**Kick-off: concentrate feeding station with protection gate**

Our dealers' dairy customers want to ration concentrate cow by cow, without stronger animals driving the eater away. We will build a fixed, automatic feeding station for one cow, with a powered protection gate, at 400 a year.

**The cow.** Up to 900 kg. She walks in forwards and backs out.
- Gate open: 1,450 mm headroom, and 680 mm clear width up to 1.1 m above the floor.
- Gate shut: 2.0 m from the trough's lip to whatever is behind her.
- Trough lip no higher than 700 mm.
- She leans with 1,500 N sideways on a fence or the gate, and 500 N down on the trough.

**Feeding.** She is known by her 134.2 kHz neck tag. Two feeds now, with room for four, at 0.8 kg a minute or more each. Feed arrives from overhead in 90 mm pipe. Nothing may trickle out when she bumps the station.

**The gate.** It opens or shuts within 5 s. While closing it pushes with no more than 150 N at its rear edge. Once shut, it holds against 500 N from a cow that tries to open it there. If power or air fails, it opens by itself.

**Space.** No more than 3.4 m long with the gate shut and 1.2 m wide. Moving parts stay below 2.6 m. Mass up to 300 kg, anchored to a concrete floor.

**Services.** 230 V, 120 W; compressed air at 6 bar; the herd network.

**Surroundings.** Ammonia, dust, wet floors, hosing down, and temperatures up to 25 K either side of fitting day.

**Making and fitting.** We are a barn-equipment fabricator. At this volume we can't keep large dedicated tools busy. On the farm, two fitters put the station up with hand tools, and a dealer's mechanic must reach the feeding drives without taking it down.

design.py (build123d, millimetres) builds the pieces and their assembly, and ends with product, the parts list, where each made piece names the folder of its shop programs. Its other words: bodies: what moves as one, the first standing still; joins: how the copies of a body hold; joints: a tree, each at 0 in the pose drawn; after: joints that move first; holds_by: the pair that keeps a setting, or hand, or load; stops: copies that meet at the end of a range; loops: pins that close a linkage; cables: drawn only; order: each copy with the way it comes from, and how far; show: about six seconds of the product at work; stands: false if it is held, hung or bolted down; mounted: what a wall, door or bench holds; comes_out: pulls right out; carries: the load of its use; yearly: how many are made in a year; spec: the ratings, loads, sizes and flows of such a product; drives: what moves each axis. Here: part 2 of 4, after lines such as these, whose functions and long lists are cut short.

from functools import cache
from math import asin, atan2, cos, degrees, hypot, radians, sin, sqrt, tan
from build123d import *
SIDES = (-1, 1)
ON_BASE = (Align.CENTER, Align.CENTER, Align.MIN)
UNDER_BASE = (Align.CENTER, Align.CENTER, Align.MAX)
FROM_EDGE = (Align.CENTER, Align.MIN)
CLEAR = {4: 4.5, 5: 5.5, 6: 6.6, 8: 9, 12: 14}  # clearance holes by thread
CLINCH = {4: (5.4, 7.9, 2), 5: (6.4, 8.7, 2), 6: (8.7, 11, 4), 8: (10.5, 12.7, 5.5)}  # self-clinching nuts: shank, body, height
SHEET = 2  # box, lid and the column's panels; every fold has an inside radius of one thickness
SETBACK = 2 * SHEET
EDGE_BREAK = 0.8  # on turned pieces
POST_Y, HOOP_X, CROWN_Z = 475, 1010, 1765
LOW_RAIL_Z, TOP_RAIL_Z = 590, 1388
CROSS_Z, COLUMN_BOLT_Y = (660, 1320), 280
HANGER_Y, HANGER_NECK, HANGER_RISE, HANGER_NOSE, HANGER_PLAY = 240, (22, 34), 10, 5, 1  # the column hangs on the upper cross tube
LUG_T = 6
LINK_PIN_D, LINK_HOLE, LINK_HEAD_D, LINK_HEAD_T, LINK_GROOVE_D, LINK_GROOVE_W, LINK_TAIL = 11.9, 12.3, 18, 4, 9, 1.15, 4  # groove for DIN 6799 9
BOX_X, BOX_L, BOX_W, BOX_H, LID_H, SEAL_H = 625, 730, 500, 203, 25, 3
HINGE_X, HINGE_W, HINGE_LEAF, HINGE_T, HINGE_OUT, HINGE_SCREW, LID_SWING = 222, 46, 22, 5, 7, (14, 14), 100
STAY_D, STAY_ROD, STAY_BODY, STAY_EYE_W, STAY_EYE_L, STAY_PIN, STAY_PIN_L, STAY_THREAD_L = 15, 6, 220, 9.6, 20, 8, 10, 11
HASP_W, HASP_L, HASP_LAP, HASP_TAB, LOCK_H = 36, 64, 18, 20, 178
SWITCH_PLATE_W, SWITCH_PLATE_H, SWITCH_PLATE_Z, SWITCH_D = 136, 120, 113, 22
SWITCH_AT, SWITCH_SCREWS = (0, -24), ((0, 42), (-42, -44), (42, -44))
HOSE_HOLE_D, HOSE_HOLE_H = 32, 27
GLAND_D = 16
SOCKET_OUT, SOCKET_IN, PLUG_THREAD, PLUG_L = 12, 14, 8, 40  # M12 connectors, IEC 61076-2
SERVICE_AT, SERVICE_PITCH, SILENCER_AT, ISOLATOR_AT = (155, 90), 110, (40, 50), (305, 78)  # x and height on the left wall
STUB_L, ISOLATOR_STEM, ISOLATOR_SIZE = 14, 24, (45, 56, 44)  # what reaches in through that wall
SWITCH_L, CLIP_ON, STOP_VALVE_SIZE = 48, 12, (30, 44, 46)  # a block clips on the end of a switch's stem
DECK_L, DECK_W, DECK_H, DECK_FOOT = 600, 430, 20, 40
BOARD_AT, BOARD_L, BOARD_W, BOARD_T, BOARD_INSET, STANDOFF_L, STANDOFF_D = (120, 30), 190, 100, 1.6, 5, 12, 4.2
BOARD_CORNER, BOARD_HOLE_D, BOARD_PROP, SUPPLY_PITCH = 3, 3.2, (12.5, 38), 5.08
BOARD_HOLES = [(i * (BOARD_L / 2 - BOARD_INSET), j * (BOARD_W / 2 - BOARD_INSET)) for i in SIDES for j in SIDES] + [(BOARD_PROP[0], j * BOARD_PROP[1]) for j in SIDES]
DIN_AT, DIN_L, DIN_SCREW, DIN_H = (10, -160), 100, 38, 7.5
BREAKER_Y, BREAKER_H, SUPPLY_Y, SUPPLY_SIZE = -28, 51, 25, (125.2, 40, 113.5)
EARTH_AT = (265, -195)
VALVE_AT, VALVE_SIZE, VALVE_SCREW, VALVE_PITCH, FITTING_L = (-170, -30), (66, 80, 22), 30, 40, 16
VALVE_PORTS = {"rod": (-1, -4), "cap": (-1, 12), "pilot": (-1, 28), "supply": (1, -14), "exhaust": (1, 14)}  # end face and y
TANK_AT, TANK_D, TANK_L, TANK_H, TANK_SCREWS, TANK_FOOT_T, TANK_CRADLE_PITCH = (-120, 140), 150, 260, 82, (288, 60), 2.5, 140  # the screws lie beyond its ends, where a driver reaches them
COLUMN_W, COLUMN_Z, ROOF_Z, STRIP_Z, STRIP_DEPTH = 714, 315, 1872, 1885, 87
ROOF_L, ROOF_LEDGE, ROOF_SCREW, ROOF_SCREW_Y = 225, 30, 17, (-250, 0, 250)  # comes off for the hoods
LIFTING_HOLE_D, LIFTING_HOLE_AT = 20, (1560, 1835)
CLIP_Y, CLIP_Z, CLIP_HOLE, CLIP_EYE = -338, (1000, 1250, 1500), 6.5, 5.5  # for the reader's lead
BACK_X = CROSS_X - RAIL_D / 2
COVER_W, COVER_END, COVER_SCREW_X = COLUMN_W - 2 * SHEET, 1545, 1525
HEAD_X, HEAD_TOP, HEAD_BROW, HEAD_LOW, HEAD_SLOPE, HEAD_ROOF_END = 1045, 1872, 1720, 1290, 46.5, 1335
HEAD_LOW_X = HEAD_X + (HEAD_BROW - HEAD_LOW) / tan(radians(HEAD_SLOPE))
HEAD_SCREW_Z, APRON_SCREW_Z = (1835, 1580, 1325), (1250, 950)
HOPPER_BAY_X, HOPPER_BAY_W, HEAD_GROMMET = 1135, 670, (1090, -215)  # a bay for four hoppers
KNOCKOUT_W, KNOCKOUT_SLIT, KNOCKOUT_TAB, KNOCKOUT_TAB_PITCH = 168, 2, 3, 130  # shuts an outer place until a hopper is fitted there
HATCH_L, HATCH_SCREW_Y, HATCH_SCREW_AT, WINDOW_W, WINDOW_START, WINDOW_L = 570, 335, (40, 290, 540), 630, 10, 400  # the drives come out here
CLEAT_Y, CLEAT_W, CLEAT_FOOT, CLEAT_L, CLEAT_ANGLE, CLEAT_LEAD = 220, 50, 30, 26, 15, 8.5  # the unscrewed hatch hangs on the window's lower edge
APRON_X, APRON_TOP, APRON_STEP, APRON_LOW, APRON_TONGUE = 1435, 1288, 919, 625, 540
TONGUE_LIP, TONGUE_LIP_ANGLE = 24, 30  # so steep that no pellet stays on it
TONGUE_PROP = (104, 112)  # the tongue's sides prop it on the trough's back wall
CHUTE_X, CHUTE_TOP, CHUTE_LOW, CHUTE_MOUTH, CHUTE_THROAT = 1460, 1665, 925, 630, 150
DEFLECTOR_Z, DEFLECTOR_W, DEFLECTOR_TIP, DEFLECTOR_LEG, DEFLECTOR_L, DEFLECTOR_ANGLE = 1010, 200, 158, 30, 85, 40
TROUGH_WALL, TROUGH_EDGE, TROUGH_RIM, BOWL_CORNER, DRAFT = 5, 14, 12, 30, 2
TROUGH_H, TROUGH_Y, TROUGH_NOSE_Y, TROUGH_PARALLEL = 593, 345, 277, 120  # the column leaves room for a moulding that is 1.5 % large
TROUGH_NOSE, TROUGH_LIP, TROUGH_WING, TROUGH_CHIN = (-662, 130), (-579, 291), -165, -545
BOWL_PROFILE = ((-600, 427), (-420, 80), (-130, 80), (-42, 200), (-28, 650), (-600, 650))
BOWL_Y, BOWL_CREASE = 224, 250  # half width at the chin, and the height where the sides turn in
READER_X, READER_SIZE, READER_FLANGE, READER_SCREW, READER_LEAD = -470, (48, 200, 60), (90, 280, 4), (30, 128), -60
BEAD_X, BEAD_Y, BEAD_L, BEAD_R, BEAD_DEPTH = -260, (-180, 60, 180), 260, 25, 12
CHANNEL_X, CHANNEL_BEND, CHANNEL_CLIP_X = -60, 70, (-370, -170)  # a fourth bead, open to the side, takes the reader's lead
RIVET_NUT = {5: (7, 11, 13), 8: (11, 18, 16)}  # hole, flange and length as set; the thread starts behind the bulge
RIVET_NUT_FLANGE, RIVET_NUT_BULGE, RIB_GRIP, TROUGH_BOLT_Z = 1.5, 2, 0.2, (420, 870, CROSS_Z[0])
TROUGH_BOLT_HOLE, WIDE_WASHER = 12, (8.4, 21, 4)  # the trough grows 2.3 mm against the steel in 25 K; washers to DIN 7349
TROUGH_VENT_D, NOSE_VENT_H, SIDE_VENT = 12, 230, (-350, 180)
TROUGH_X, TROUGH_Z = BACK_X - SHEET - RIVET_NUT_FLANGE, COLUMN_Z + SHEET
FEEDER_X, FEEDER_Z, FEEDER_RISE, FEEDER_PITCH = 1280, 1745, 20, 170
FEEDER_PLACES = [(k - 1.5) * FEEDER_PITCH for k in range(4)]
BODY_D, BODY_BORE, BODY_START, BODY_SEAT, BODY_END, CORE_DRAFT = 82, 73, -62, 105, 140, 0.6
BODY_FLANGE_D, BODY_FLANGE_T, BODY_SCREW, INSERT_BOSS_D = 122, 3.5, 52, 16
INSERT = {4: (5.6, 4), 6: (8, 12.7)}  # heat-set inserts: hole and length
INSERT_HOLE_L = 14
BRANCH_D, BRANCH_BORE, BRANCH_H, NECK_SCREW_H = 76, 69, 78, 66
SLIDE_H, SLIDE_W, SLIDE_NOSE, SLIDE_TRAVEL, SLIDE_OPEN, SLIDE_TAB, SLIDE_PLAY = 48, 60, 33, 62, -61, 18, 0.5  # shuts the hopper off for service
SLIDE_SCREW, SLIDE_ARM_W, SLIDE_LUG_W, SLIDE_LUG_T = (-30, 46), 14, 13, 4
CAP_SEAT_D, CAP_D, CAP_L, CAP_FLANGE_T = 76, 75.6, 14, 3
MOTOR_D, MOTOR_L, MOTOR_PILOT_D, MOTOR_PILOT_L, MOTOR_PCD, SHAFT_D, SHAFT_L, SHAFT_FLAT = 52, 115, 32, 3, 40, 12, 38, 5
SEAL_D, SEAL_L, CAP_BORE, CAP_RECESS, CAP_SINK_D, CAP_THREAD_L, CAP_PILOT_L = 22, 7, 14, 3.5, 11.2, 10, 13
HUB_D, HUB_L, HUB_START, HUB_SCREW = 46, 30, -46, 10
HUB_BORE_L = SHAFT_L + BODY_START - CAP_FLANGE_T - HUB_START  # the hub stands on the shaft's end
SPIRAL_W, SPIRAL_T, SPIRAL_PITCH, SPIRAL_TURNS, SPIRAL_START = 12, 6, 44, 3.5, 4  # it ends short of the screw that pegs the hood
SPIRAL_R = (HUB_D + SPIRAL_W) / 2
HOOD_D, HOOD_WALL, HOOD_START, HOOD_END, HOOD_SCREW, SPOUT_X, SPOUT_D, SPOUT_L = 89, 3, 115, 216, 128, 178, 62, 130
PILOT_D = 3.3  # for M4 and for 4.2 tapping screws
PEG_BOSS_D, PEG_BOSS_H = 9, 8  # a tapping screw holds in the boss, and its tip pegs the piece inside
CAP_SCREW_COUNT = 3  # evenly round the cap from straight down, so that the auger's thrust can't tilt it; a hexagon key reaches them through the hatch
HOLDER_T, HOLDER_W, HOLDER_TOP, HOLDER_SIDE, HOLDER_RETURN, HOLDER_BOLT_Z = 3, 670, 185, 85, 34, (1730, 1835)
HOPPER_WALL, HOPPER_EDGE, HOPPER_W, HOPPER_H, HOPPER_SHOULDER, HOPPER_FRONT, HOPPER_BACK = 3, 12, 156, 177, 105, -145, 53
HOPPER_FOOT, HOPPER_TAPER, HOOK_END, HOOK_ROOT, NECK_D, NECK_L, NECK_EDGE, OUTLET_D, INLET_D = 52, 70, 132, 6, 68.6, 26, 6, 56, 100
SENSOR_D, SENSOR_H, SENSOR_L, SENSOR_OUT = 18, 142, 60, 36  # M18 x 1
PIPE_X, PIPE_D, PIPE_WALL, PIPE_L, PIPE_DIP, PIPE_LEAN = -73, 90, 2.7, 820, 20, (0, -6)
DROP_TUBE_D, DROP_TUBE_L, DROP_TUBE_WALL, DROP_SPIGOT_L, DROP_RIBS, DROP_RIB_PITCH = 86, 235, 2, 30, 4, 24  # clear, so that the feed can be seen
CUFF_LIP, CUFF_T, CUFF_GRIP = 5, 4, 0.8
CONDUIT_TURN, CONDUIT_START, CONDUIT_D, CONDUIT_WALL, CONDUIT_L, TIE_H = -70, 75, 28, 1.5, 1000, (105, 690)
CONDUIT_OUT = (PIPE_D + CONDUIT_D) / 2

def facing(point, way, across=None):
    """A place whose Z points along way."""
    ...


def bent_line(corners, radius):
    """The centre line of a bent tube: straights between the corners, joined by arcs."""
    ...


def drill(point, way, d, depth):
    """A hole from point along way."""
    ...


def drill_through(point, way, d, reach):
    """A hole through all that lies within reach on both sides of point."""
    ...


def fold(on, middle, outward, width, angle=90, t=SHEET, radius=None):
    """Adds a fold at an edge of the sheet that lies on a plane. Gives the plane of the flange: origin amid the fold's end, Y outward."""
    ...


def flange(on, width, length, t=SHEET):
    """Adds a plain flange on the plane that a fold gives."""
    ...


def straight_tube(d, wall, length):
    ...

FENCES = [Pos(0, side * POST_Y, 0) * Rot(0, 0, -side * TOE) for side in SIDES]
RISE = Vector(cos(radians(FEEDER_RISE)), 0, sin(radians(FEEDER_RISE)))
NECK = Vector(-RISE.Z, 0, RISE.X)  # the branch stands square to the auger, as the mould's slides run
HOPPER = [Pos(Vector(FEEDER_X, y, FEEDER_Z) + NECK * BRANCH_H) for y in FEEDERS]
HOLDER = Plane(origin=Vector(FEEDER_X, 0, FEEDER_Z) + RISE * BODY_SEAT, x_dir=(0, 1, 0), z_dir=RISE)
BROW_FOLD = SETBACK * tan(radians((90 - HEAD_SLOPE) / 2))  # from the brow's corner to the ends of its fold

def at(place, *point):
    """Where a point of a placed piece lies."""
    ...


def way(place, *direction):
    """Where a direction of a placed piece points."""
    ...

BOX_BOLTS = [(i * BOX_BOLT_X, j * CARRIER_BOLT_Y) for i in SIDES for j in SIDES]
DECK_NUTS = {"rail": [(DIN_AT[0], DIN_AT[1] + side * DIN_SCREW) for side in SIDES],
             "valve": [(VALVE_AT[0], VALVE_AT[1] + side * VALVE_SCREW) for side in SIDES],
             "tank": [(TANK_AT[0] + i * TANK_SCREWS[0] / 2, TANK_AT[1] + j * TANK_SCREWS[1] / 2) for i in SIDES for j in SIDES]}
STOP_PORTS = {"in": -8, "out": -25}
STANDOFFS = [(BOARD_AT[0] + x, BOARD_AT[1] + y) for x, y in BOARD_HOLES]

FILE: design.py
def make_shoulder_screw():
    """The shoulder stands on z = 0."""
    with BuildPart() as screw:
        Cylinder(6 / 2, STAY_THREAD_L, align=UNDER_BASE)
        Cylinder(STAY_PIN / 2, STAY_PIN_L, align=ON_BASE)
        with Locations((0, 0, STAY_PIN_L)):
            Cylinder(13 / 2, 5.5, align=ON_BASE)
        with BuildSketch(Plane.XY.offset(STAY_PIN_L + 5.5)):
            RegularPolygon(4 / 2, 6, major_radius=False)
        extrude(amount=-3.3, mode=Mode.SUBTRACT)
    return screw.part


def make_breather():
    """Its membrane lets the box breathe, and keeps dust and damp out."""
    with BuildPart() as breather:
        hexagon(19, 4)
        Cylinder(17 / 2, 9, align=ON_BASE)
        Cylinder(GLAND_D / 2, 8, align=UNDER_BASE)
        drill((0, 0, -8), (0, 0, 1), 10, 14)
    return breather.part


def make_hasp():
    """Hangs from the lid, which is lifted by its tab; origin in the lid's screw."""
    top = BOX_H + SEAL_H + HASP_LAP - LOCK_H
    with BuildPart() as hasp:
        with BuildSketch() as strip:
            with Locations((0, top)):
                Rectangle(HASP_W, HASP_L - SETBACK, align=(Align.CENTER, Align.MAX))
            fillet(strip.vertices().group_by(Axis.Y)[-1], 5)
            Circle(CLEAR[6] / 2 + 0.5, mode=Mode.SUBTRACT)
        extrude(amount=SHEET)
        with BuildSketch(fold(Plane.XY, (0, top - HASP_L + SETBACK), (0, -1), HASP_W)) as tab:
            Rectangle(HASP_W, HASP_TAB - SHEET, align=FROM_EDGE)
            fillet(tab.vertices().group_by(Axis.Y)[-1], 5)
        extrude(amount=SHEET)
    return hasp.part


def make_switch_plate():
    with BuildPart() as plate:
        with BuildSketch():
            RectangleRounded(SWITCH_PLATE_W, SWITCH_PLATE_H, 4)
            with Locations(SWITCH_AT):
                Circle(SWITCH_D / 2 + 0.25, mode=Mode.SUBTRACT)
            with Locations(SWITCH_SCREWS):
                Circle(CLEAR[5] / 2, mode=Mode.SUBTRACT)
        extrude(amount=SHEET)
    return plate.part


def make_deck():
    """Raised mounting plate for the electrics and pneumatics; origin on its top."""
    top = Plane.XY.offset(-SHEET)
    with BuildPart() as deck:
        with BuildSketch(top):
            Rectangle(DECK_L - 2 * SETBACK, DECK_W)
            with Locations([spot for spots in DECK_NUTS.values() for spot in spots]):
                Circle(CLINCH[4][0] / 2, mode=Mode.SUBTRACT)
            with Locations(STANDOFFS):
                Circle(STANDOFF_D / 2, mode=Mode.SUBTRACT)
            with Locations(EARTH_AT):
                Circle(6 / 2, mode=Mode.SUBTRACT)
        extrude(amount=SHEET)
        for side in SIDES:
            leg = fold(top, (side * (DECK_L / 2 - SETBACK), 0), (side, 0), DECK_W, -90)
            flange(leg, DECK_W, DECK_H - 2 * SETBACK)
            flange(fold(leg, (0, DECK_H - 2 * SETBACK), (0, 1), DECK_W), DECK_W, DECK_FOOT)
        for x, y in BOX_BOLTS:
            drill((x, y, 0), (0, 0, -1), CLEAR[8], DECK_H)
    return deck.part


def make_controller_board():
    with BuildPart() as board:
        with BuildSketch():
            RectangleRounded(BOARD_L, BOARD_W, BOARD_CORNER)
            with Locations(BOARD_HOLES):
                Circle(BOARD_HOLE_D / 2, mode=Mode.SUBTRACT)
        extrude(amount=BOARD_T)
    return board.part


def hinge_leaf(up, knuckles):
    """One leaf of the bought hinge: origin on its pin, which runs along X; the wall lies at +Y."""
    with BuildPart() as leaf:
        with BuildSketch(Plane.XZ.offset(-HINGE_OUT)):
            with Locations((0, up * (HINGE_LEAF + 6.5) / 2)):
                RectangleRounded(HINGE_W, HINGE_LEAF - 6.5, 3)
            with Locations([(end * HINGE_SCREW[0], up * HINGE_SCREW[1]) for end in SIDES]):
                Circle(CLEAR[5] / 2, mode=Mode.SUBTRACT)
        extrude(amount=HINGE_T)
        for start, length in knuckles:
            with BuildSketch(Plane.YZ.offset(start)):
                Circle(6)
                with Locations((HINGE_OUT - HINGE_T, up * 5.5)):
                    Rectangle(HINGE_T - 1, 8, align=(Align.MIN, Align.CENTER))
            extrude(amount=length)
        if up > 0:
            drill_through((0, 0, 0), (1, 0, 0), 5, HINGE_W)
        else:
            Cylinder(5 / 2, HINGE_W - 6, rotation=(0, 90, 0))
    return leaf.part


def make_hinge_box_leaf():
    return hinge_leaf(-1, ((-20, 11.8), (8.2, 11.8)))


def make_hinge_lid_leaf():
    return hinge_leaf(1, ((-8, 16),))


def make_lid_seal():
    """Sponge rubber edge profile on the box's rim; origin on the rim."""
    with BuildPart() as seal:
        with BuildSketch():
            Rectangle(BOX_L, BOX_W)
            Rectangle(BOX_L - 12, BOX_W - 12, mode=Mode.SUBTRACT)
        extrude(amount=1.5 * SEAL_H)
        with BuildSketch():
            Rectangle(BOX_L - 2 * SHEET, BOX_W - 2 * SHEET)
            Rectangle(BOX_L - 12, BOX_W - 12, mode=Mode.SUBTRACT)
        extrude(amount=-6)
    return seal.part


def make_stop_switch():
    """22 mm panel switch with a black wing knob."""
    with BuildPart() as switch:
        Cylinder(SWITCH_D / 2, SWITCH_L, align=UNDER_BASE)
        Cylinder(32 / 2, 8, align=ON_BASE)
        with BuildSketch(Plane.XY.offset(8)):
            SlotOverall(46, 16)
        extrude(amount=16, taper=6)
    return switch.part


def clip_on_block(size):
    """Takes the end of a switch's stem, which lies at the origin."""
    with Locations((0, 0, CLIP_ON)):
        Box(*size, align=UNDER_BASE)
    drill((0, 0, 0), (0, 0, 1), SWITCH_D, CLIP_ON)


def make_stop_valve():
    """Worked by the stop switch; supply and outlet point up."""
    with BuildPart() as valve:
        clip_on_block(STOP_VALVE_SIZE)
        with Locations([(0, STOP_VALVE_SIZE[1] / 2, z) for z in STOP_PORTS.values()]):
            Cylinder(7, FITTING_L, rotation=(-90, 0, 0), align=ON_BASE)
    return valve.part


def make_isolator_handle():
    """Takes a padlock when it is off."""
    with BuildPart() as handle:
        Cylinder(SWITCH_D / 2, ISOLATOR_STEM, align=UNDER_BASE)
        with BuildSketch():
            RectangleRounded(48, 48, 5)
        extrude(amount=8)
        Cylinder(42 / 2, 16, align=ON_BASE)
        with BuildSketch(Plane.XY.offset(16)):
            SlotOverall(42, 12, rotation=90)
        extrude(amount=16, taper=4)
        drill_through((0, 10, 24), (1, 0, 0), 7, 10)
    return handle.part


def make_isolator():
    with BuildPart() as isolator:
        clip_on_block(ISOLATOR_SIZE)
    return isolator.part


def make_mounting_rail():
    """Top-hat rail, EN 60715, 35 x 7.5, along Y."""
    with BuildPart() as rail:
        with BuildSketch(Plane.XZ):
            Polygon((0, 0), (13.5, 0), (13.5, 6.5), (17.5, 6.5), (17.5, 7.5), (12.5, 7.5), (12.5, 1), (0, 1), align=None)
            mirror(about=Plane.YZ)
        extrude(amount=DIN_L / 2, both=True)
        with GridLocations(0, 2 * DIN_SCREW, 1, 2):
            Hole(CLEAR[4] / 2)
    return rail.part


def rail_unit(half_profile, width):
    """A housing whose claws take the rail's edges."""
    with BuildPart() as unit:
        with BuildSketch(Plane.XZ):
            Polygon((0, DIN_H), (17.5, DIN_H), (17.5, DIN_H - 1), (15.5, DIN_H - 1), (15.5, 2), *half_profile, align=None)
            mirror(about=Plane.YZ)
        extrude(amount=width / 2, both=True)
    return unit.part


def make_circuit_breaker():
    """Two modules wide."""
    return rail_unit(((42, 2), (42, BREAKER_H), (22.5, BREAKER_H), (22.5, 75), (6, 75), (6, 83), (0, 83)), 36)


def make_power_supply():
    length, width, height = SUPPLY_SIZE
    return rail_unit(((length / 2, 2), (length / 2, 2 + height), (0, 2 + height)), width)


def make_air_valve():
    """A manifold with the gate valve and the hold valve on it; their coils point to -Y."""
    length, width, height = VALVE_SIZE
    with BuildPart() as valve:
        Box(*VALVE_SIZE, align=ON_BASE)
        with Locations([(side * VALVE_PITCH / 2, 0, height) for side in SIDES]):
            Box(length - VALVE_PITCH, width, 24, align=ON_BASE)
            with Locations((0, -width / 2 - 16, 0)):
                Box(28, 32, 36, align=ON_BASE)
        with Locations([(end * (length + FITTING_L) / 2, y, height / 2) for end, y in VALVE_PORTS.values()]):
            Cylinder(7, FITTING_L, rotation=(0, 90, 0))
        with GridLocations(0, 2 * VALVE_SCREW, 1, 2):
            Hole(CLEAR[4] / 2)
    return valve.part


def make_reservoir():
    """Along X, on a foot plate with two cradles: non-return valve and pressure switch at +X, the outlet with its bleed at -X."""
    with BuildPart() as tank:
        with Locations((0, 0, TANK_H)):
            Cylinder(TANK_D / 2, TANK_L, rotation=(0, 90, 0))
        fillet(tank.edges().filter_by(GeomType.CIRCLE), 35)
        Box(TANK_SCREWS[0] + 16, TANK_SCREWS[1] + 16, TANK_FOOT_T, align=ON_BASE)
        with GridLocations(TANK_CRADLE_PITCH, 0, 2, 1):
            Box(24, 60, TANK_H / 2, align=ON_BASE)
        with Locations((0, 0, TANK_H)):
            Cylinder(8, TANK_L + 2 * FITTING_L, rotation=(0, 90, 0))
        with Locations((TANK_L / 2 + 2 * FITTING_L, 0, TANK_H)):
            Box(2 * FITTING_L, 20, 20)
            Cylinder(12, 55, align=ON_BASE)
        with GridLocations(*TANK_SCREWS, 2, 2):
            Hole(CLEAR[4] / 2)
    return tank.part


def bulkhead_stub():
    """Goes through the wall under z = 0, and takes an 8 mm tube."""
    Cylinder(GLAND_D / 2, STUB_L, align=UNDER_BASE)
    Cylinder(8 / 2, STUB_L, align=UNDER_BASE, mode=Mode.SUBTRACT)


def make_service_unit():
    """Hangs outside the box on two bulkhead elbows, Y up; along X: shut-off, then the filter and regulator with its gauge."""
    out, unit_x = 32, 22
    with BuildPart() as unit:
        with GridLocations(SERVICE_PITCH, 0, 2, 1):
            Box(22, 30, out + 12, align=ON_BASE)
            bulkhead_stub()
        with Locations((0, 0, out)):
            Box(SERVICE_PITCH - 22, 42, 42)
        with Locations((-unit_x, 0, out)):
            Cylinder(15, 48, rotation=(-90, 0, 0), align=ON_BASE)
        drill_through((-unit_x, 40, out), (0, 0, 1), 7, 16)  # for a padlock
        with Locations((unit_x, 0, out)):
            Cylinder(15, 75, rotation=(-90, 0, 0), align=ON_BASE)
            Cylinder(18, 100, rotation=(90, 0, 0), align=ON_BASE)
            Cylinder(5, 115, rotation=(90, 0, 0), align=ON_BASE)
            Cylinder(20, 42, align=ON_BASE)
    return unit.part


def make_silencer():
    with BuildPart() as silencer:
        hexagon(19, 6)
        Cylinder(16 / 2, 36, align=ON_BASE)
        bulkhead_stub()
    return silencer.part


def make_socket():
    with BuildPart() as socket:
        hexagon(19, 4)
        Cylinder(15 / 2, SOCKET_OUT, align=ON_BASE)
        Cylinder(GLAND_D / 2, SOCKET_IN, align=UNDER_BASE)
        drill((0, 0, SOCKET_OUT), (0, 0, -1), 12, PLUG_THREAD + 2)
    return socket.part


def make_blanking_plug():
    with BuildPart() as plug:
        hexagon(19, 4)
        Cylinder(GLAND_D / 2, 8, align=UNDER_BASE)
    return plug.part


def make_plug():
    """Moulded on its lead."""
    with BuildPart() as plug:
        Cylinder(12 / 2, PLUG_THREAD, align=UNDER_BASE)
        Cylinder(15 / 2, 12, align=ON_BASE)
        Cone(14 / 2, 9 / 2, PLUG_L, align=ON_BASE)
    return plug.part


def make_grommet(hole, wall, ways):
    """For a wall under z = 0. ways: (x, y, diameter) of what passes."""
    with BuildPart() as grommet:
        with BuildSketch(Plane.XZ):
            r, lip = hole / 2, hole / 14
            Polygon((0, -wall - 3), (r - 1, -wall - 3), (r + lip, -wall - 2), (r + lip, -wall), (r, -wall), (r, 0), (r + 2.5, 0), (r + 2.5, 2), (r - 1, 3), (0, 3), align=None)
        revolve(axis=Axis.Z)
        for x, y, d in ways:
            drill_through((x, y, 0), (0, 0, 1), d, wall + 4)
    return grommet.part


# ---------------------------------------------------------------- feed column

TROUGH_BOLTS, COLUMN_BOLTS = ([(side * COLUMN_BOLT_Y, z) for z in rows for side in SIDES] for rows in (TROUGH_BOLT_Z, CROSS_Z))  # they share one row
HOLDER_BOLTS = [(side * (HOLDER_W / 2 - 20), z) for z in HOLDER_BOLT_Z for side in SIDES]


def make_back_panel():
    """The column's spine: two side strips, a ledge for the roof, and a shelf for the trough."""
    height, width = ROOF_Z - COLUMN_Z - 2 * SETBACK, COLUMN_W - 2 * SETBACK
    middle = SETBACK + height / 2
    with BuildPart() as panel:
        with BuildSketch():
            with Locations((0, middle)):
                Rectangle(width, height)
            with Locations([(y, z - COLUMN_Z) for y, z in TROUGH_BOLTS]):
                Circle(TROUGH_BOLT_HOLE / 2, mode=Mode.SUBTRACT)
            with Locations([(side * HANGER_Y, CROSS_Z[1] + HANGER_NECK[1] - COLUMN_Z) for side in SIDES]):
                Rectangle(LUG_T + 2 * HANGER_PLAY, HANGER_NECK[1] - HANGER_NECK[0] + HANGER_RISE + 4, align=(Align.CENTER, Align.MAX), mode=Mode.SUBTRACT)
            with Locations([(-CLIP_Y, z - COLUMN_Z) for z in CLIP_Z]):
                Circle(CLIP_HOLE / 2, mode=Mode.SUBTRACT)
            with Locations([(y, z - COLUMN_Z) for y, z in COLUMN_BOLTS[2:]]):
                Circle(CLINCH[8][0] / 2, mode=Mode.SUBTRACT)
            with Locations([(y, z - COLUMN_Z) for y, z in HOLDER_BOLTS]):
                Circle(CLEAR[6] / 2 + 0.7, mode=Mode.SUBTRACT)
        extrude(amount=SHEET)
        flange(fold(Plane.XY, (0, SETBACK), (0, -1), width - 4), width - 4, STRIP_DEPTH - SETBACK)
        flange(fold(Plane.XY, (0, SETBACK + height), (0, 1), width - 4), width - 4, ROOF_LEDGE - SETBACK)
        for y in ROOF_SCREW_Y:
            drill((y, ROOF_Z - COLUMN_Z, ROOF_SCREW), (0, -1, 0), CLINCH[6][0], SHEET)
        for side in SIDES:
            strip = fold(Plane.XY, (side * width / 2, middle), (side, 0), height - 4)
            flange(strip, height - 4, STRIP_DEPTH - SETBACK)
            with BuildSketch(strip):
                with Locations((-side * (STRIP_Z - COLUMN_Z - middle - 20), STRIP_DEPTH - SETBACK)):
                    RectangleRounded(40, STRIP_DEPTH - 20, 10, align=(Align.CENTER, Align.MAX))
            extrude(amount=SHEET)
        for z in HEAD_SCREW_Z + APRON_SCREW_Z:
            drill_through((0, z - COLUMN_Z, BACK_X - COVER_SCREW_X), (1, 0, 0), CLEAR[6] + 1.4, COLUMN_W)
        drill_through((0, LIFTING_HOLE_AT[1] - COLUMN_Z, BACK_X - LIFTING_HOLE_AT[0]), (1, 0, 0), LIFTING_HOLE_D, COLUMN_W)
    return panel.part


def make_roof():
    """Origin amid its rear edge, over the back panel."""
    with BuildPart() as roof:
        with BuildSketch():
            RectangleRounded(ROOF_L, COVER_W - 1, 4, align=(Align.MAX, Align.CENTER))
            with Locations([(-ROOF_SCREW, y) for y in ROOF_SCREW_Y]):
                Circle(CLEAR[6] / 2 + 0.7, mode=Mode.SUBTRACT)
        extrude(amount=SHEET)
    return roof.part


HATCH_SCREWS = [(side * HATCH_SCREW_Y, down) for side in SIDES for down in HATCH_SCREW_AT]


def make_hatch():
    """Covers the window in the head's sloping face; origin amid its top edge."""
    with BuildPart() as hatch:
        with BuildSketch():
            RectangleRounded(COVER_W, HATCH_L, 5, align=FROM_EDGE)
            with Locations(HATCH_SCREWS):
                Circle(CLEAR[6] / 2 + 0.7, mode=Mode.SUBTRACT)
        extrude(amount=SHEET)
    return hatch.part


def make_cleat():
    """Inside the hatch; its tongue wedges over the window's edge. Origin at the start of the fold."""
    with BuildPart() as cleat:
        with BuildSketch():
            Rectangle(CLEAT_W, CLEAT_FOOT, align=(Align.CENTER, Align.MAX))
        extrude(amount=SHEET)
        with BuildSketch(fold(Plane.XY, (0, 0), (0, 1), CLEAT_W, CLEAT_ANGLE)) as tongue:
            Rectangle(CLEAT_W, CLEAT_L, align=FROM_EDGE)
            fillet(tongue.vertices().group_by(Axis.Y)[-1], 6)
        extrude(amount=SHEET)
    return cleat.part


def make_head_shield():
    """Top and brow of the column's head, and the sloping frame under its hatch; origin at the brow's lower corner."""
    width, turn, corner = COVER_W - 2 * SHEET, 90 - HEAD_SLOPE, BROW_FOLD
    rise, knockout_l = HEAD_TOP - HEAD_BROW - SETBACK, HEAD_ROOF_END - HOPPER_BAY_X - KNOCKOUT_SLIT
    with BuildPart() as shield:
        with BuildSketch():
            with Locations((0, corner)):
                Rectangle(width, rise - corner, align=FROM_EDGE)
        extrude(amount=SHEET)
        with BuildSketch(fold(Plane.XY, (0, corner), (0, -1), width, turn)):
            Rectangle(width, (HEAD_BROW - HEAD_LOW) / sin(radians(HEAD_SLOPE)) - corner, align=FROM_EDGE)
            with Locations((0, WINDOW_START)):
                RectangleRounded(WINDOW_W, WINDOW_L, 10, align=FROM_EDGE, mode=Mode.SUBTRACT)
            with Locations([(y, down - corner) for y, down in HATCH_SCREWS]):
                Circle(CLINCH[6][0] / 2, mode=Mode.SUBTRACT)
        extrude(amount=SHEET)
        top = fold(Plane.XY, (0, rise), (0, 1), width)
        with BuildSketch(top):
            Rectangle(width, HEAD_ROOF_END - HEAD_X - SETBACK, align=FROM_EDGE)
            with Locations((0, HOPPER_BAY_X - HEAD_X - SETBACK)):
                RectangleRounded(HOPPER_BAY_W, 300, 10, align=FROM_EDGE, mode=Mode.SUBTRACT)
            for side in SIDES:
                with Locations((side * ((HOPPER_BAY_W - KNOCKOUT_W) / 2 - KNOCKOUT_SLIT), HEAD_ROOF_END - HEAD_X - SETBACK - knockout_l / 2)):
                    RectangleRounded(KNOCKOUT_W, knockout_l, 10 - KNOCKOUT_SLIT)
                    with Locations([(side * (KNOCKOUT_W + KNOCKOUT_SLIT) / 2, end * KNOCKOUT_TAB_PITCH / 2) for end in SIDES]):
                        Rectangle(KNOCKOUT_SLIT, KNOCKOUT_TAB)
                    with Locations([(end * KNOCKOUT_TAB_PITCH / 2, -(knockout_l + KNOCKOUT_SLIT) / 2) for end in SIDES]):
                        Rectangle(KNOCKOUT_TAB, KNOCKOUT_SLIT)
            with Locations((HEAD_GROMMET[1], HEAD_GROMMET[0] - HEAD_X - SETBACK)):
                Circle(HOSE_HOLE_D / 2, mode=Mode.SUBTRACT)
        extrude(amount=SHEET)
    return shield.part


def make_head_side():
    """Origin at the brow's lower corner."""
    back, low = COVER_END - HEAD_X, HEAD_LOW - HEAD_BROW
    with BuildPart() as side:
        with BuildSketch() as outline:
            Polygon((0, 0), (HEAD_LOW_X - HEAD_X, low), (back, low), (back, HEAD_TOP - HEAD_BROW), (0, HEAD_TOP - HEAD_BROW), align=None)
            fillet(outline.vertices(), SETBACK)
            with Locations([(COVER_SCREW_X - HEAD_X, z - HEAD_BROW) for z in HEAD_SCREW_Z]):
                Circle(CLINCH[6][0] / 2, mode=Mode.SUBTRACT)
        extrude(amount=SHEET)
    return side.part


def make_apron():
    """The wall in front of the cow's head; its tongue reaches down between the trough's wings."""
    height, low, half = APRON_TOP - APRON_STEP, APRON_LOW - APRON_STEP + SETBACK, APRON_TONGUE / 2 - SETBACK
    prop = -low - 2 * SETBACK
    with BuildPart() as apron:
        with BuildSketch():
            Rectangle(COVER_W - 2 * SETBACK, height, align=FROM_EDGE)
            with Locations((0, low)):
                Rectangle(2 * half, -low, align=FROM_EDGE)
        extrude(amount=SHEET)
        flange(fold(Plane.XY, (0, low), (0, -1), 2 * half - SETBACK, TONGUE_LIP_ANGLE), 2 * half - SETBACK, TONGUE_LIP)
        for side in SIDES:
            wall = fold(Plane.XY, (side * half, low / 2), (side, 0), prop)
            with BuildSketch(wall):
                Polygon((-prop / 2, 0), (prop / 2, 0), (prop / 2, TONGUE_PROP[side < 0] - SETBACK), (-prop / 2, TONGUE_PROP[side > 0] - SETBACK), align=None)
            extrude(amount=SHEET, dir=wall.z_dir)
            flange(fold(Plane.XY, (side * (COVER_W / 2 - SETBACK), height / 2), (side, 0), height), height, COVER_END - APRON_X - SETBACK)
        for z in APRON_SCREW_Z:
            drill_through((0, z - APRON_STEP, COVER_SCREW_X - APRON_X), (1, 0, 0), CLINCH[6][0], COVER_W)
    return apron.part


def make_chute():
    """Gathers what up to four hoods drop; the back panel is its fourth side."""
    height, spread = CHUTE_TOP - CHUTE_LOW, (CHUTE_MOUTH - CHUTE_THROAT) / 2
    edge = hypot(height, spread)
    with BuildPart() as chute:
        with BuildSketch():
            Polygon((-CHUTE_THROAT / 2, 0), (CHUTE_THROAT / 2, 0), (CHUTE_MOUTH / 2, height), (-CHUTE_MOUTH / 2, height), align=None)
        extrude(amount=SHEET)
        for side in SIDES:
            wall = fold(Plane.XY, (side * (CHUTE_THROAT + spread) / 2, height / 2), (side * height, -spread), edge)
            flange(wall, edge, BACK_X - SHEET - CHUTE_X - SETBACK)
    return chute.part


def make_deflector():
    """Throws the feed clear of the trough's back wall."""
    with BuildPart() as deflector:
        with BuildSketch():
            Rectangle(DEFLECTOR_W, DEFLECTOR_LEG, align=FROM_EDGE)
        extrude(amount=SHEET)
        flap = fold(Plane.XY, (0, 0), (0, -1), DEFLECTOR_W, DEFLECTOR_ANGLE)
        with BuildSketch(flap):
            Polygon((-DEFLECTOR_W / 2, 0), (DEFLECTOR_W / 2, 0), (DEFLECTOR_TIP / 2, DEFLECTOR_L), (-DEFLECTOR_TIP / 2, DEFLECTOR_L), align=None)
        extrude(amount=SHEET, dir=flap.z_dir)
    return deflector.part


def make_holder():
    """Seats for four dispensers, square to their augers; the hoppers hook over its top edge."""
    t = HOLDER_T
    half = HOLDER_W / 2 - 2 * t
    with BuildPart() as holder:
        with BuildSketch():
            Rectangle(2 * half, 2 * HOLDER_SIDE)
            RectangleRounded(2 * half - 8, HOLDER_TOP, 5, align=FROM_EDGE)
            with Locations([(y, 0) for y in FEEDER_PLACES]):
                Circle(BODY_D / 2 + 0.5, mode=Mode.SUBTRACT)
                with GridLocations(0, 2 * BODY_SCREW, 1, 2):
                    Circle(CLEAR[6] / 2, mode=Mode.SUBTRACT)
        extrude(amount=t)
        for side in SIDES:
            cheek = fold(Plane.XY, (side * half, 0), (side, 0), 2 * HOLDER_SIDE, t=t)
            level = Vector(side * sin(radians(FEEDER_RISE)), cos(radians(FEEDER_RISE)))
            reach = BACK_X - SHEET - 2 * t - at(HOLDER.location, 0, 0, 2 * t).X
            height = 2 * HOLDER_SIDE * cos(radians(FEEDER_RISE))
            up = Vector(-side * level.Y, side * level.X)
            with BuildSketch(cheek):
                Polygon((side * HOLDER_SIDE, 0), (-side * HOLDER_SIDE, 0), level * reach + up * height / 2, level * reach - up * height / 2, align=None)
            extrude(amount=t, dir=cheek.z_dir)
            flange(fold(cheek, (level.X * reach, level.Y * reach), (level.X, level.Y), height, t=t), height, HOLDER_RETURN - 2 * t, t)
        for y, z in HOLDER_BOLTS:
            drill(HOLDER.to_local_coords(Vector(BACK_X, y, z)), HOLDER.to_local_coords(HOLDER.origin - Vector(1, 0, 0)), CLINCH[6][0], 10)
    return holder.part


TROUGH_TAPER = (TROUGH_Y - TROUGH_NOSE_Y) / (-TROUGH_NOSE[0] - TROUGH_PARALLEL)
NOSE_LEAN = (TROUGH_LIP[0] - TROUGH_NOSE[0]) / (TROUGH_LIP[1] - TROUGH_NOSE[1])
TROUGH_VENTS = [facing((TROUGH_NOSE[0] + NOSE_LEAN * (NOSE_VENT_H - TROUGH_NOSE[1]), 0, NOSE_VENT_H), (-1, 0, NOSE_LEAN)),
                facing((SIDE_VENT[0], -TROUGH_Y - TROUGH_TAPER * (SIDE_VENT[0] + TROUGH_PARALLEL), SIDE_VENT[1]), (-TROUGH_TAPER, -1, 0))]
READER_SCREWS = [(READER_X + i * READER_SCREW[0], j * READER_SCREW[1]) for i in SIDES for j in SIDES]


def trough_blank(inset=0):
    """The trough's outside without its hollows, or that form set in by inset."""
    with BuildPart() as blank:
        with BuildSketch(Plane.XZ):
            Polygon(TROUGH_NOSE, (TROUGH_CHIN, 0), (0, 0), (0, TROUGH_H), (TROUGH_WING, TROUGH_H), TROUGH_LIP, align=None)
            if inset:
                offset(amount=-inset, kind=Kind.INTERSECTION)
        extrude(amount=TROUGH_Y - inset, both=True)
        for side in SIDES:
            split(bisect_by=Plane(origin=(-TROUGH_PARALLEL, side * TROUGH_Y, 0), z_dir=(-TROUGH_TAPER, side, 0)).offset(-inset), keep=Keep.BOTTOM)
        fillet(blank.edges(), TROUGH_EDGE - inset)
    return blank.part


def trough_bowl(inset=0):
    """The room of the bowl: its sides turn in, so that a small portion gathers amid the floor."""
    with BuildPart() as bowl:
        with BuildSketch(Plane.XZ):
            Polygon(BOWL_PROFILE, align=None)
            if inset:
                offset(amount=inset, kind=Kind.INTERSECTION)
        extrude(amount=TROUGH_Y, both=True)
        for side in SIDES:
            for slope in (tan(radians(DRAFT)), 1):
                split(bisect_by=Plane(origin=(TROUGH_CHIN, side * BOWL_Y, BOWL_CREASE), z_dir=(-TROUGH_TAPER, side, -slope)).offset(inset), keep=Keep.BOTTOM)
        fillet(bowl.edges().filter_by(lambda e: e.center().Z < TROUGH_H and e.center().X > BOWL_PROFILE[0][0]), BOWL_CORNER + inset)
    return bowl.part


def reader_pocket(inset=0):
    with BuildPart() as pocket:
        with BuildSketch(Plane.XY.offset(-10)):
            with Locations((READER_X, 0)):
                Rectangle(READER_SIZE[0] + 14 + 2 * inset, READER_SIZE[1] + 14 + 2 * inset)
        extrude(amount=READER_SIZE[2] + 16 + inset, taper=DRAFT)
        fillet(pocket.edges().filter_by(lambda e: e.center().Z > 0), 8 + inset)
    return pocket.part


def trough_beads(inset=0):
    """Stiffen the underside; the last is the channel from the reader's pocket to the right side."""
    z = BEAD_DEPTH - BEAD_R
    with BuildPart() as bead:
        with BuildSketch():
            SlotOverall(BEAD_L + 2 * inset, 2 * (BEAD_R + inset))
            split(bisect_by=Plane.XZ)
        revolve(axis=Axis.X)
    with BuildPart() as channel:
        with BuildSketch(Plane(origin=(READER_X, READER_LEAD, z), x_dir=(0, 0, -1), z_dir=(1, 0, 0))):
            Circle(BEAD_R + inset)
        sweep(path=bent_line([(READER_X, READER_LEAD, z), (CHANNEL_X, READER_LEAD, z), (CHANNEL_X, -TROUGH_Y - 2 * BEAD_R, z)], CHANNEL_BEND))
    return [*(Pos(BEAD_X, y, z) * Rot(-90, 0, 0) * bead.part for y in BEAD_Y), channel.part]


@cache
def trough_form(inset=0):
    with BuildPart() as form:
        add(trough_blank(inset))
        add(trough_bowl(inset), mode=Mode.SUBTRACT)
        fillet(form.edges(Select.NEW), TROUGH_RIM - inset)
        add([reader_pocket(inset), *trough_beads(inset)], mode=Mode.SUBTRACT)
        fillet(form.edges(Select.NEW), TROUGH_RIM - inset)
    return form.part


def make_trough():
    """Double-walled, with the tag reader in a pocket under its nose."""
    with BuildPart() as trough:
        add(trough_form())
        add(trough_form(TROUGH_WALL), mode=Mode.SUBTRACT)
        for z in TROUGH_BOLT_Z:
            for side in SIDES:
                drill((0, side * COLUMN_BOLT_Y, z - TROUGH_Z), (-1, 0, 0), RIVET_NUT[8][0], TROUGH_WALL + 1)
        for x, y in READER_SCREWS:
            drill((x, y, 0), (0, 0, 1), RIVET_NUT[5][0], TROUGH_WALL + 1)
        for x in CHANNEL_CLIP_X:
            drill((x, READER_LEAD, 0), (0, 0, 1), CLIP_HOLE, BEAD_DEPTH + TROUGH_WALL + 1)
        for vent in TROUGH_VENTS:
            drill(vent.position, way(vent, 0, 0, -1), TROUGH_VENT_D, TROUGH_WALL + 1)
    return trough.part


def make_tag_reader():
    with BuildPart() as reader:
        with BuildSketch():
            RectangleRounded(*READER_SIZE[:2], 8)
        extrude(amount=READER_SIZE[2])
        with BuildSketch():
            RectangleRounded(*READER_FLANGE[:2], 8)
            with Locations([(x - READER_X, y) for x, y in READER_SCREWS]):
                Circle(CLEAR[5] / 2, mode=Mode.SUBTRACT)
        extrude(amount=-READER_FLANGE[2])
    return reader.part

def make_vent_plug():
    with BuildPart() as plug:
        Cylinder((TROUGH_VENT_D + RIB_GRIP) / 2, 9, align=UNDER_BASE)
        Cylinder(18 / 2, 2.5, align=ON_BASE)
        fillet(plug.edges().sort_by(Axis.Z)[-1], 2)
    return plug.part


def make_rivet_nut(d):
    hole, flange_d, length = RIVET_NUT[d]
    with BuildPart() as nut:
        Cylinder((hole + RIB_GRIP) / 2, length, align=UNDER_BASE)
        Cylinder(flange_d / 2, RIVET_NUT_FLANGE, align=ON_BASE)
        with Locations((0, 0, RIVET_NUT_FLANGE)):
            CounterBoreHole(d / 2, d / 2 + 0.4, RIVET_NUT_FLANGE + TROUGH_WALL + RIVET_NUT_BULGE)
    return nut.part


def make_lead_clip():
    """Its ribbed stem points to -Z; the lead snaps in from above and runs along X."""
    with BuildPart() as clip:
        Cylinder((CLIP_HOLE + RIB_GRIP) / 2, 8, align=UNDER_BASE)
        with BuildSketch(Plane.YZ):
            Rectangle(6, 2, align=FROM_EDGE)
            with Locations((0, CLIP_EYE)):
                Circle(9 / 2)
                Circle(6 / 2, mode=Mode.SUBTRACT)
                Rectangle(4, 6, align=FROM_EDGE, mode=Mode.SUBTRACT)
        extrude(amount=10 / 2, both=True)
    return clip.part


# ---------------------------------------------------------------- dispensers

def turned_about_x(*profile):
    """Revolves a profile of (x, diameter) points, closed along the axis."""
    with BuildPart() as solid:
        with BuildSketch():
            Polygon((profile[0][0], 0), *[(x, d / 2) for x, d in profile if d], (profile[-1][0], 0), align=None)
        revolve(axis=Axis.X)
    return solid.part


def drafted(length):
    """By how much a cored diameter grows over that length."""
    return 2 * length * tan(radians(CORE_DRAFT))


def body_rooms():
    """The auger's bore, the motor cap's seat and the hopper's socket."""
    floor = BODY_START + CAP_L + 1
    bore = turned_about_x((floor, BODY_BORE), (BODY_END, BODY_BORE + drafted(BODY_END - floor)))
    seat = turned_about_x((BODY_START, CAP_SEAT_D + drafted(CAP_L + 1)), (floor, CAP_SEAT_D))
    socket = Solid.make_cone(BRANCH_BORE / 2 - drafted(BRANCH_H) / 4, BRANCH_BORE / 2 + drafted(BRANCH_H) / 4, BRANCH_H)
    return bore, seat, socket


CAP_SCREW_WAYS = [Vector(0, sin(radians(a)), -cos(radians(a))) for a in range(0, 360, 360 // CAP_SCREW_COUNT)]


def peg_bosses(centre, d):
    """One on each side of a tube, so that one moulding serves right and left."""
    for side in SIDES:
        foot = Plane(origin=Vector(centre) + (0, side * (d / 2 - 1), 0), z_dir=(0, side, 0))
        add(Solid.make_cone(PEG_BOSS_D / 2 + 0.3, PEG_BOSS_D / 2, PEG_BOSS_H + 1, foot))


def slide_slit():
    """The room of the feed slide, through the branch's low side."""
    with BuildPart() as slit:
        with Locations((0, 0, SLIDE_H)):
            Box(-BODY_START, SLIDE_W + 2 * SLIDE_PLAY, SHEET + SLIDE_PLAY, align=(Align.MAX, Align.CENTER, Align.MIN))
    return slit.part


def body_moulding():
    """The hopper stands in the branch; the auger rises in the long tube, so that nothing runs out when a cow bumps the column."""
    back = BODY_SEAT - BODY_FLANGE_T
    with BuildPart() as body:
        add(turned_about_x((BODY_START, BODY_D), (back - 1, BODY_D), (back, BODY_FLANGE_D), (BODY_SEAT, BODY_FLANGE_D), (BODY_SEAT, BODY_D), (BODY_END, BODY_D - drafted(BODY_END - BODY_SEAT))))
        Cylinder(BRANCH_D / 2, BRANCH_H, align=ON_BASE)
        peg_bosses((0, 0, NECK_SCREW_H), BRANCH_D)
        with Locations([(0, 0, side * BODY_SCREW) for side in SIDES]):
            add(turned_about_x((BODY_SEAT - INSERT_HOLE_L - 4, 0), (BODY_SEAT - INSERT_HOLE_L - 2, INSERT_BOSS_D), (BODY_SEAT, INSERT_BOSS_D)))
        for y, draft in ((0, 0.5), (SLIDE_SCREW[1] + SLIDE_ARM_W / 2, 0)):  # the lug that the slide is clamped on
            with BuildSketch(Plane.XZ.offset(-y)):
                with Locations((SLIDE_SCREW[0], SLIDE_H)):
                    Rectangle(SLIDE_LUG_W + 2 * draft, SLIDE_LUG_T + draft, align=(Align.CENTER, Align.MAX))
        loft()
        for room in (*body_rooms(), slide_slit()):
            add(room, mode=Mode.SUBTRACT)
        for side in SIDES:
            drill((BODY_SEAT, 0, side * BODY_SCREW), (-1, 0, 0), INSERT[6][0], INSERT_HOLE_L)
        drill_through((0, 0, NECK_SCREW_H), (0, 1, 0), PILOT_D, BODY_D)
    return body.part


def make_dispenser_body():
    with BuildPart() as body:
        add(body_moulding())
        drill_through((HOOD_SCREW, 0, 0), (0, 1, 0), CLEAR[5], BODY_D)
        for out in CAP_SCREW_WAYS:
            drill((BODY_START + CAP_L / 2, 0, 0), out, CLEAR[4], BODY_D)
        drill((*SLIDE_SCREW, SLIDE_H), (0, 0, -1), INSERT[4][0], SLIDE_LUG_T + 1)
    return body.part


def make_feed_slide():
    """Origin in the centre of its nose. The slot for the clamp screw lies in an arm outside the branch, and ends its travel."""
    slot = (SLIDE_SCREW[0] - SLIDE_OPEN - SLIDE_TRAVEL / 2, SLIDE_SCREW[1])
    tail = BODY_START - SLIDE_OPEN - SLIDE_TRAVEL + SETBACK
    with BuildPart() as slide:
        with BuildSketch():
            Circle(SLIDE_NOSE)
            Rectangle(2 * SLIDE_NOSE, SLIDE_W, mode=Mode.INTERSECT)
            Rectangle(-tail, SLIDE_W, align=(Align.MAX, Align.CENTER))
            with Locations((tail + SETBACK, 0)):
                Rectangle(slot[0] - SLIDE_TRAVEL / 2 - tail - SETBACK, slot[1] + SLIDE_ARM_W / 2, align=(Align.MIN, Align.MIN))
            with Locations(slot):
                SlotCenterToCenter(SLIDE_TRAVEL, SLIDE_ARM_W)
                SlotOverall(SLIDE_TRAVEL + 4, CLEAR[4], mode=Mode.SUBTRACT)
        extrude(amount=SHEET)
        with BuildSketch(fold(Plane.XY, (tail, 0), (-1, 0), SLIDE_W)) as tab:
            Rectangle(SLIDE_W, SLIDE_TAB - SETBACK, align=FROM_EDGE)
            fillet(tab.vertices().group_by(Axis.Y)[-1], 5)
        extrude(amount=SHEET)
    return slide.part


def make_thumb_screw():
    with BuildPart() as screw:
        Cylinder(4 / 2, 8, align=UNDER_BASE)
        Cylinder(8 / 2, 6, align=ON_BASE)
        with Locations((0, 0, 6)):
            Cylinder(16 / 2, 3.5, align=ON_BASE)
    return screw.part


def hood_rooms():
    """The socket that goes over the body, and the spout."""
    floor, mouth = HOOD_END - HOOD_WALL, HOOD_D - 2 * HOOD_WALL - 0.6
    socket = turned_about_x((HOOD_START, mouth), (floor - 2, mouth - drafted(floor - HOOD_START)), (floor, 0))
    spout = Solid.make_cone(SPOUT_D / 2 - HOOD_WALL - drafted(SPOUT_L) / 2, SPOUT_D / 2 - HOOD_WALL, SPOUT_L, Plane(origin=(SPOUT_X, 0, 0), z_dir=(0, 0, -1)))
    return socket, spout


def make_outlet_hood():
    with BuildPart() as hood:
        add(turned_about_x((HOOD_START, HOOD_D), (HOOD_END - 2, HOOD_D - drafted(HOOD_END - HOOD_START)), (HOOD_END, 0)))
        fillet(hood.edges().filter_by(GeomType.CIRCLE).sort_by(Axis.X)[-1], HOOD_WALL)
        add(Solid.make_cone(SPOUT_D / 2 - drafted(SPOUT_L) / 2, SPOUT_D / 2, SPOUT_L, Plane(origin=(SPOUT_X, 0, 0), z_dir=(0, 0, -1))))
        peg_bosses((HOOD_SCREW, 0, 0), HOOD_D)
        for room in hood_rooms():
            add(room, mode=Mode.SUBTRACT)
        drill_through((HOOD_SCREW, 0, 0), (0, 1, 0), PILOT_D, HOOD_D)
    return hood.part


MOTOR_SCREWS = [(MOTOR_PCD / 2 * cos(radians(a)), MOTOR_PCD / 2 * sin(radians(a))) for a in range(0, 360, 90)]
CAP_H = CAP_FLANGE_T + CAP_L
CAP_THREADS = [((-out.Y * CAP_D / 2, -out.Z * CAP_D / 2, CAP_FLANGE_T + CAP_L / 2), (out.Y, out.Z, 0)) for out in CAP_SCREW_WAYS]


def make_motor_cap():
    """Closes the body's low end: the motor's pilot at z = 0, the shaft seal on top."""
    with BuildPart() as cap:
        Cylinder(CAP_D / 2, CAP_H, align=ON_BASE)
        chamfer(cap.edges().sort_by(Axis.Z)[-1], EDGE_BREAK)
        Cylinder(BODY_D / 2, CAP_FLANGE_T, align=ON_BASE)
        Cylinder(MOTOR_PILOT_D / 2, CAP_RECESS, align=ON_BASE, mode=Mode.SUBTRACT)
        with Locations((0, 0, CAP_H)):
            CounterBoreHole(CAP_BORE / 2, SEAL_D / 2, SEAL_L)
            with Locations(MOTOR_SCREWS):
                CounterSinkHole(CLEAR[5] / 2, CAP_SINK_D / 2, counter_sink_angle=90)
        for spot, inward in CAP_THREADS:
            for d, depth in ((4, CAP_THREAD_L), (PILOT_D, CAP_PILOT_L)):  # M4
                drill(spot, inward, d, depth)
    return cap.part


def make_auger_hub():
    with BuildPart() as hub:
        Cylinder(HUB_D / 2, HUB_L, align=ON_BASE)
        Cylinder(SHAFT_D / 2, HUB_BORE_L, align=ON_BASE, mode=Mode.SUBTRACT)
        ends = hub.faces().sort_by(Axis.Z)
        chamfer(ends[0].edges() + ends[-1].edges(), EDGE_BREAK)
        drill((0, 0, HUB_SCREW), (0, -1, 0), 6, HUB_D)  # M6, on the shaft's flat
    return hub.part


def make_spiral():
    """Flat bar, coiled on edge."""
    with BuildPart() as spiral:
        with BuildLine():
            Helix(SPIRAL_PITCH, SPIRAL_PITCH * SPIRAL_TURNS, SPIRAL_R)
        with BuildSketch(Plane.XZ):
            with Locations((SPIRAL_R, 0)):
                Rectangle(SPIRAL_W, SPIRAL_T)
        sweep(is_frenet=True)
    return spiral.part


def make_gear_motor():
    """Its face lies on z = 0, the shaft points to +Z."""
    with BuildPart() as motor:
        Cylinder(MOTOR_D / 2, MOTOR_L, align=UNDER_BASE)
        fillet(motor.edges().sort_by(Axis.Z)[0], 3)
        Cylinder(MOTOR_PILOT_D / 2 - 0.05, MOTOR_PILOT_L, align=ON_BASE)
        drill((0, 0, MOTOR_PILOT_L), (0, 0, -1), SHAFT_D + 0.05, MOTOR_PILOT_L + 20)
        for x, y in MOTOR_SCREWS:
            drill((x, y, 0), (0, 0, -1), 5, 10)
    return motor.part


def make_motor_shaft():
    with BuildPart() as shaft:
        with Locations((0, 0, -20)):
            Cylinder(SHAFT_D / 2 - 0.01, SHAFT_L + 20, align=ON_BASE)
        with Locations((0, -SHAFT_FLAT, SHAFT_L)):
            Box(SHAFT_D, SHAFT_D, 18, align=(Align.CENTER, Align.MAX, Align.MAX), mode=Mode.SUBTRACT)
    return shaft.part


def make_shaft_seal():
    return straight_tube(SEAL_D, (SEAL_D - SHAFT_D) / 2 + 0.1, SEAL_L)


HOOK_H = at(HOLDER.location, 0, HOLDER_TOP, HOLDER_T).Z - HOPPER[0].position.Z  # the hook lies on the holder's top edge


@cache
def hopper_form(inset=0):
    """The hopper's outside, or that form set in by inset."""
    throat, foot = Vector(HOPPER_BACK, 0, HOOK_H), Vector(RISE.X, RISE.Z) * HOPPER_FOOT
    with BuildPart() as form:
        with BuildSketch(Plane.XZ) as profile:
            Polygon(-foot, foot, (HOPPER_BACK, HOOK_H), (HOOK_END, HOOK_H), (HOOK_END, HOPPER_H), (HOPPER_FRONT, HOPPER_H), (HOPPER_FRONT, HOPPER_SHOULDER), align=None)
            if inset:
                offset(amount=-inset, kind=Kind.INTERSECTION)
            fillet(profile.vertices().sort_by_distance((HOPPER_BACK, HOOK_H))[0], HOOK_ROOT + inset)
        extrude(amount=HOPPER_W / 2 - inset, both=True)
        for side in SIDES:
            split(bisect_by=Plane(origin=(0, side * HOPPER_FOOT, 0), z_dir=(0, side * HOPPER_TAPER, HOPPER_FOOT - HOPPER_W / 2)).offset(-inset), keep=Keep.BOTTOM)
        fillet(form.edges().filter_by(lambda e: (e.center() - throat).length > 3 * HOOK_ROOT), HOPPER_EDGE - inset)
        with Locations(facing(NECK * (inset - NECK_L), NECK)):
            Cylinder(NECK_D / 2 - inset, NECK_L + 2, align=ON_BASE)
        if inset:
            fillet(form.edges(Select.NEW), inset)
        fillet(form.faces().filter_by(GeomType.PLANE).sort_by(Axis((0, 0, 0), NECK))[0].edges(), NECK_EDGE - inset)
    return form.part


def make_hopper():
    with BuildPart() as hopper:
        add(hopper_form())
        add(hopper_form(HOPPER_WALL), mode=Mode.SUBTRACT)
        drill((PIPE_X, 0, HOPPER_H), (0, 0, -1), INLET_D, HOPPER_WALL + 1)
        drill(NECK * -NECK_L, NECK, OUTLET_D, HOPPER_WALL + 1)
        drill((HOPPER_FRONT, 0, SENSOR_H), (1, 0, 0), SENSOR_D + 0.5, HOPPER_WALL + 1)
        drill_through(NECK * (NECK_SCREW_H - BRANCH_H), (0, 1, 0), CLEAR[5], NECK_D)
    return hopper.part


def make_feed_sensor():
    with BuildPart() as sensor:
        Cylinder(SENSOR_D / 2, SENSOR_L, align=ON_BASE)
    return sensor.part


def make_drop_pipe():
    return straight_tube(PIPE_D, PIPE_WALL, PIPE_L)


def make_drop_tube():
    """Its spigot, under z = 0, goes into the drop pipe; the barn's feed line takes its top."""
    spigot = PIPE_D - 2 * PIPE_WALL - 0.2
    with BuildPart() as tube:
        Cylinder(DROP_TUBE_D / 2, DROP_TUBE_L, align=ON_BASE)
        Cylinder(spigot / 2, DROP_SPIGOT_L, align=UNDER_BASE)
        with Locations([(0, 0, k * DROP_RIB_PITCH) for k in range(DROP_RIBS)]):
            Cylinder(PIPE_D / 2, DROP_RIB_PITCH / 2, align=ON_BASE)
        Hole(spigot / 2 - DROP_TUBE_WALL)
    return tube.part


def make_conduit():
    return straight_tube(CONDUIT_D, CONDUIT_WALL, CONDUIT_L)


def make_pipe_cuff(lean=0):
    """Rubber wall seal in the hopper's inlet; it gives to a pipe that leans."""
    r = INLET_D / 2
    with BuildPart() as cuff:
        with BuildSketch(Plane.XZ):
            Polygon((0, CUFF_T), (r + CUFF_LIP, CUFF_T), (r + CUFF_LIP, 0), (r, 0), (r, -HOPPER_WALL), (r + 2, -HOPPER_WALL), (r - 1, -7), (0, -7), align=None)
        revolve(axis=Axis.Z)
        drill_through((0, 0, 0), way(Rot(0, lean, 0), 0, 0, 1), PIPE_D - 2 * CUFF_GRIP, PIPE_DIP)
    return cuff.part


def make_cable_tie():
    """Round the drop pipe at the origin and the conduit on +X."""
    with BuildPart() as tie:
        with BuildSketch() as band:
            for grow, mode in ((1.4, Mode.ADD), (0, Mode.SUBTRACT)):
                large, small = PIPE_D / 2 + grow, CONDUIT_D / 2 + grow
                c = (large - small) / CONDUIT_OUT
                Circle(large, mode=mode)
                with Locations((CONDUIT_OUT, 0)):
                    Circle(small, mode=mode)
                Polygon([(x + r * c, side * r * sqrt(1 - c * c)) for x, r, side in ((0, large, -1), (CONDUIT_OUT, small, -1), (CONDUIT_OUT, small, 1), (0, large, 1))], align=None, mode=mode)
        extrude(band.sketch, 7.6)
    return tie.part


# ---------------------------------------------------------------- standard parts

HEXAGON = {6: (10, 4, 5.2, 7), 8: (13, 5.3, 6.8, 9.2), 12: (18, 7.5, 10.8, 14.4)}  # across flats; heights of head, nut, lock nut


def hexagon(flats, height):
    with BuildSketch() as outline:
        RegularPolygon(flats / 2, 6, major_radius=False)
    extrude(outline.sketch, height)


def make_hex_bolt(d, length):
    with BuildPart() as bolt:
        hexagon(*HEXAGON[d][:2])
        Cylinder(d / 2, length, align=UNDER_BASE)
    return bolt.part


def make_nut(d, flats, height):
    with BuildPart() as nut:
        hexagon(flats, height)
        Hole(d / 2)
    return nut.part


def make_lock_nut(d):
    flats, _, height, whole = HEXAGON[d]
    with BuildPart() as nut:
        hexagon(flats, height)
        with Locations((0, 0, height)):
            Cone(0.47 * flats, 0.4 * flats, whole - height, align=ON_BASE)
        Hole(d / 2)
    return nut.part


def make_round_head_screw(d, length, head_d, head_h, key=0):
    """Button head with a hexagon socket, or pan head with a cross recess."""
    with BuildPart() as screw:
        Cylinder(head_d / 2, head_h, align=ON_BASE)
        fillet(screw.edges().sort_by(Axis.Z)[-1], head_h * (0.8 if key else 0.5))
        Cylinder(d / 2, length, align=UNDER_BASE)
        with BuildSketch(Plane.XY.offset(head_h)):
            if key:
                RegularPolygon(key / 2, 6, major_radius=False)
            else:
                Rectangle(head_d / 2, d / 5)
                Rectangle(d / 5, head_d / 2)
        extrude(amount=-0.6 * head_h, mode=Mode.SUBTRACT)
    return screw.part


def make_cap_screw(d, length, head_d, key):
    with BuildPart() as screw:
        Cylinder(head_d / 2, d, align=ON_BASE)
        Cylinder(d / 2, length, align=UNDER_BASE)
        with BuildSketch(Plane.XY.offset(d)):
            RegularPolygon(key / 2, 6, major_radius=False)
        extrude(amount=-d / 2, mode=Mode.SUBTRACT)
    return screw.part


def make_countersunk_screw(d, length):
    with BuildPart() as screw:
        Cone(d / 2, 1.12 * d, 0.62 * d, align=UNDER_BASE)
        Cylinder(d / 2, length, align=UNDER_BASE)
    return screw.part


def make_set_screw(d, length):
    with BuildPart() as screw:
        Cylinder(d / 2, length, align=UNDER_BASE)
        chamfer(screw.edges().sort_by(Axis.Z)[0], d / 10)
    return screw.part


def make_clinch_nut(d):
    shank, body, height = CLINCH[d]
    with BuildPart() as nut:
        Cylinder(body / 2, height, align=ON_BASE)
        Cylinder(shank / 2, 0.9, align=UNDER_BASE)
        Hole(d / 2)
    return nut.part


def make_sleeve(bore, outside, length, down=False):
    """Washers, standoffs, studs and inserts."""
    with BuildPart() as sleeve:
        Cylinder(outside / 2, length, align=UNDER_BASE if down else ON_BASE)
        if bore:
            Hole(bore / 2)
    return sleeve.part


def make_e_clip():
    with BuildPart() as clip:
        with BuildSketch():
            Circle(18.5 / 2)
            Circle(LINK_GROOVE_D / 2, mode=Mode.SUBTRACT)
            Rectangle(18.5, 7.6, align=(Align.MIN, Align.CENTER), mode=Mode.SUBTRACT)
        extrude(amount=1.1)
    return clip.part


def make_gland():
    with BuildPart() as gland:
        hexagon(19, 3.5)
        Cylinder(GLAND_D / 2, 8, align=UNDER_BASE)
        Cylinder(15.2 / 2, 6, align=ON_BASE)
        with Locations((0, 0, 5.5)):
            Cylinder(21.2 / 2, 19.5, align=ON_BASE)
        chamfer(gland.edges().sort_by(Axis.Z)[-1], 3)
        Hole(8.5 / 2)
    return gland.part


# ---------------------------------------------------------------- where the copies stand

def both(function):
    return [function(side) for side in SIDES]


def pair(place, heads, grip):
    """Bolts that go through grip along -Z of a place, and their nuts."""
    return [place * Pos(*head) for head in heads], [place * Pos(*head) * Pos(0, 0, -grip) * Rot(180, 0, 0) for head in heads]


FEET = [Pos(x, side * POST_Y, 0) for x in (0, HOOP_X) for side in SIDES]
RAILS = [fence * place for fence in FENCES for place in (Pos(0, 0, LOW_RAIL_Z), Pos(0, 0, TOP_RAIL_Z) * Rot(180, 0, 0))]
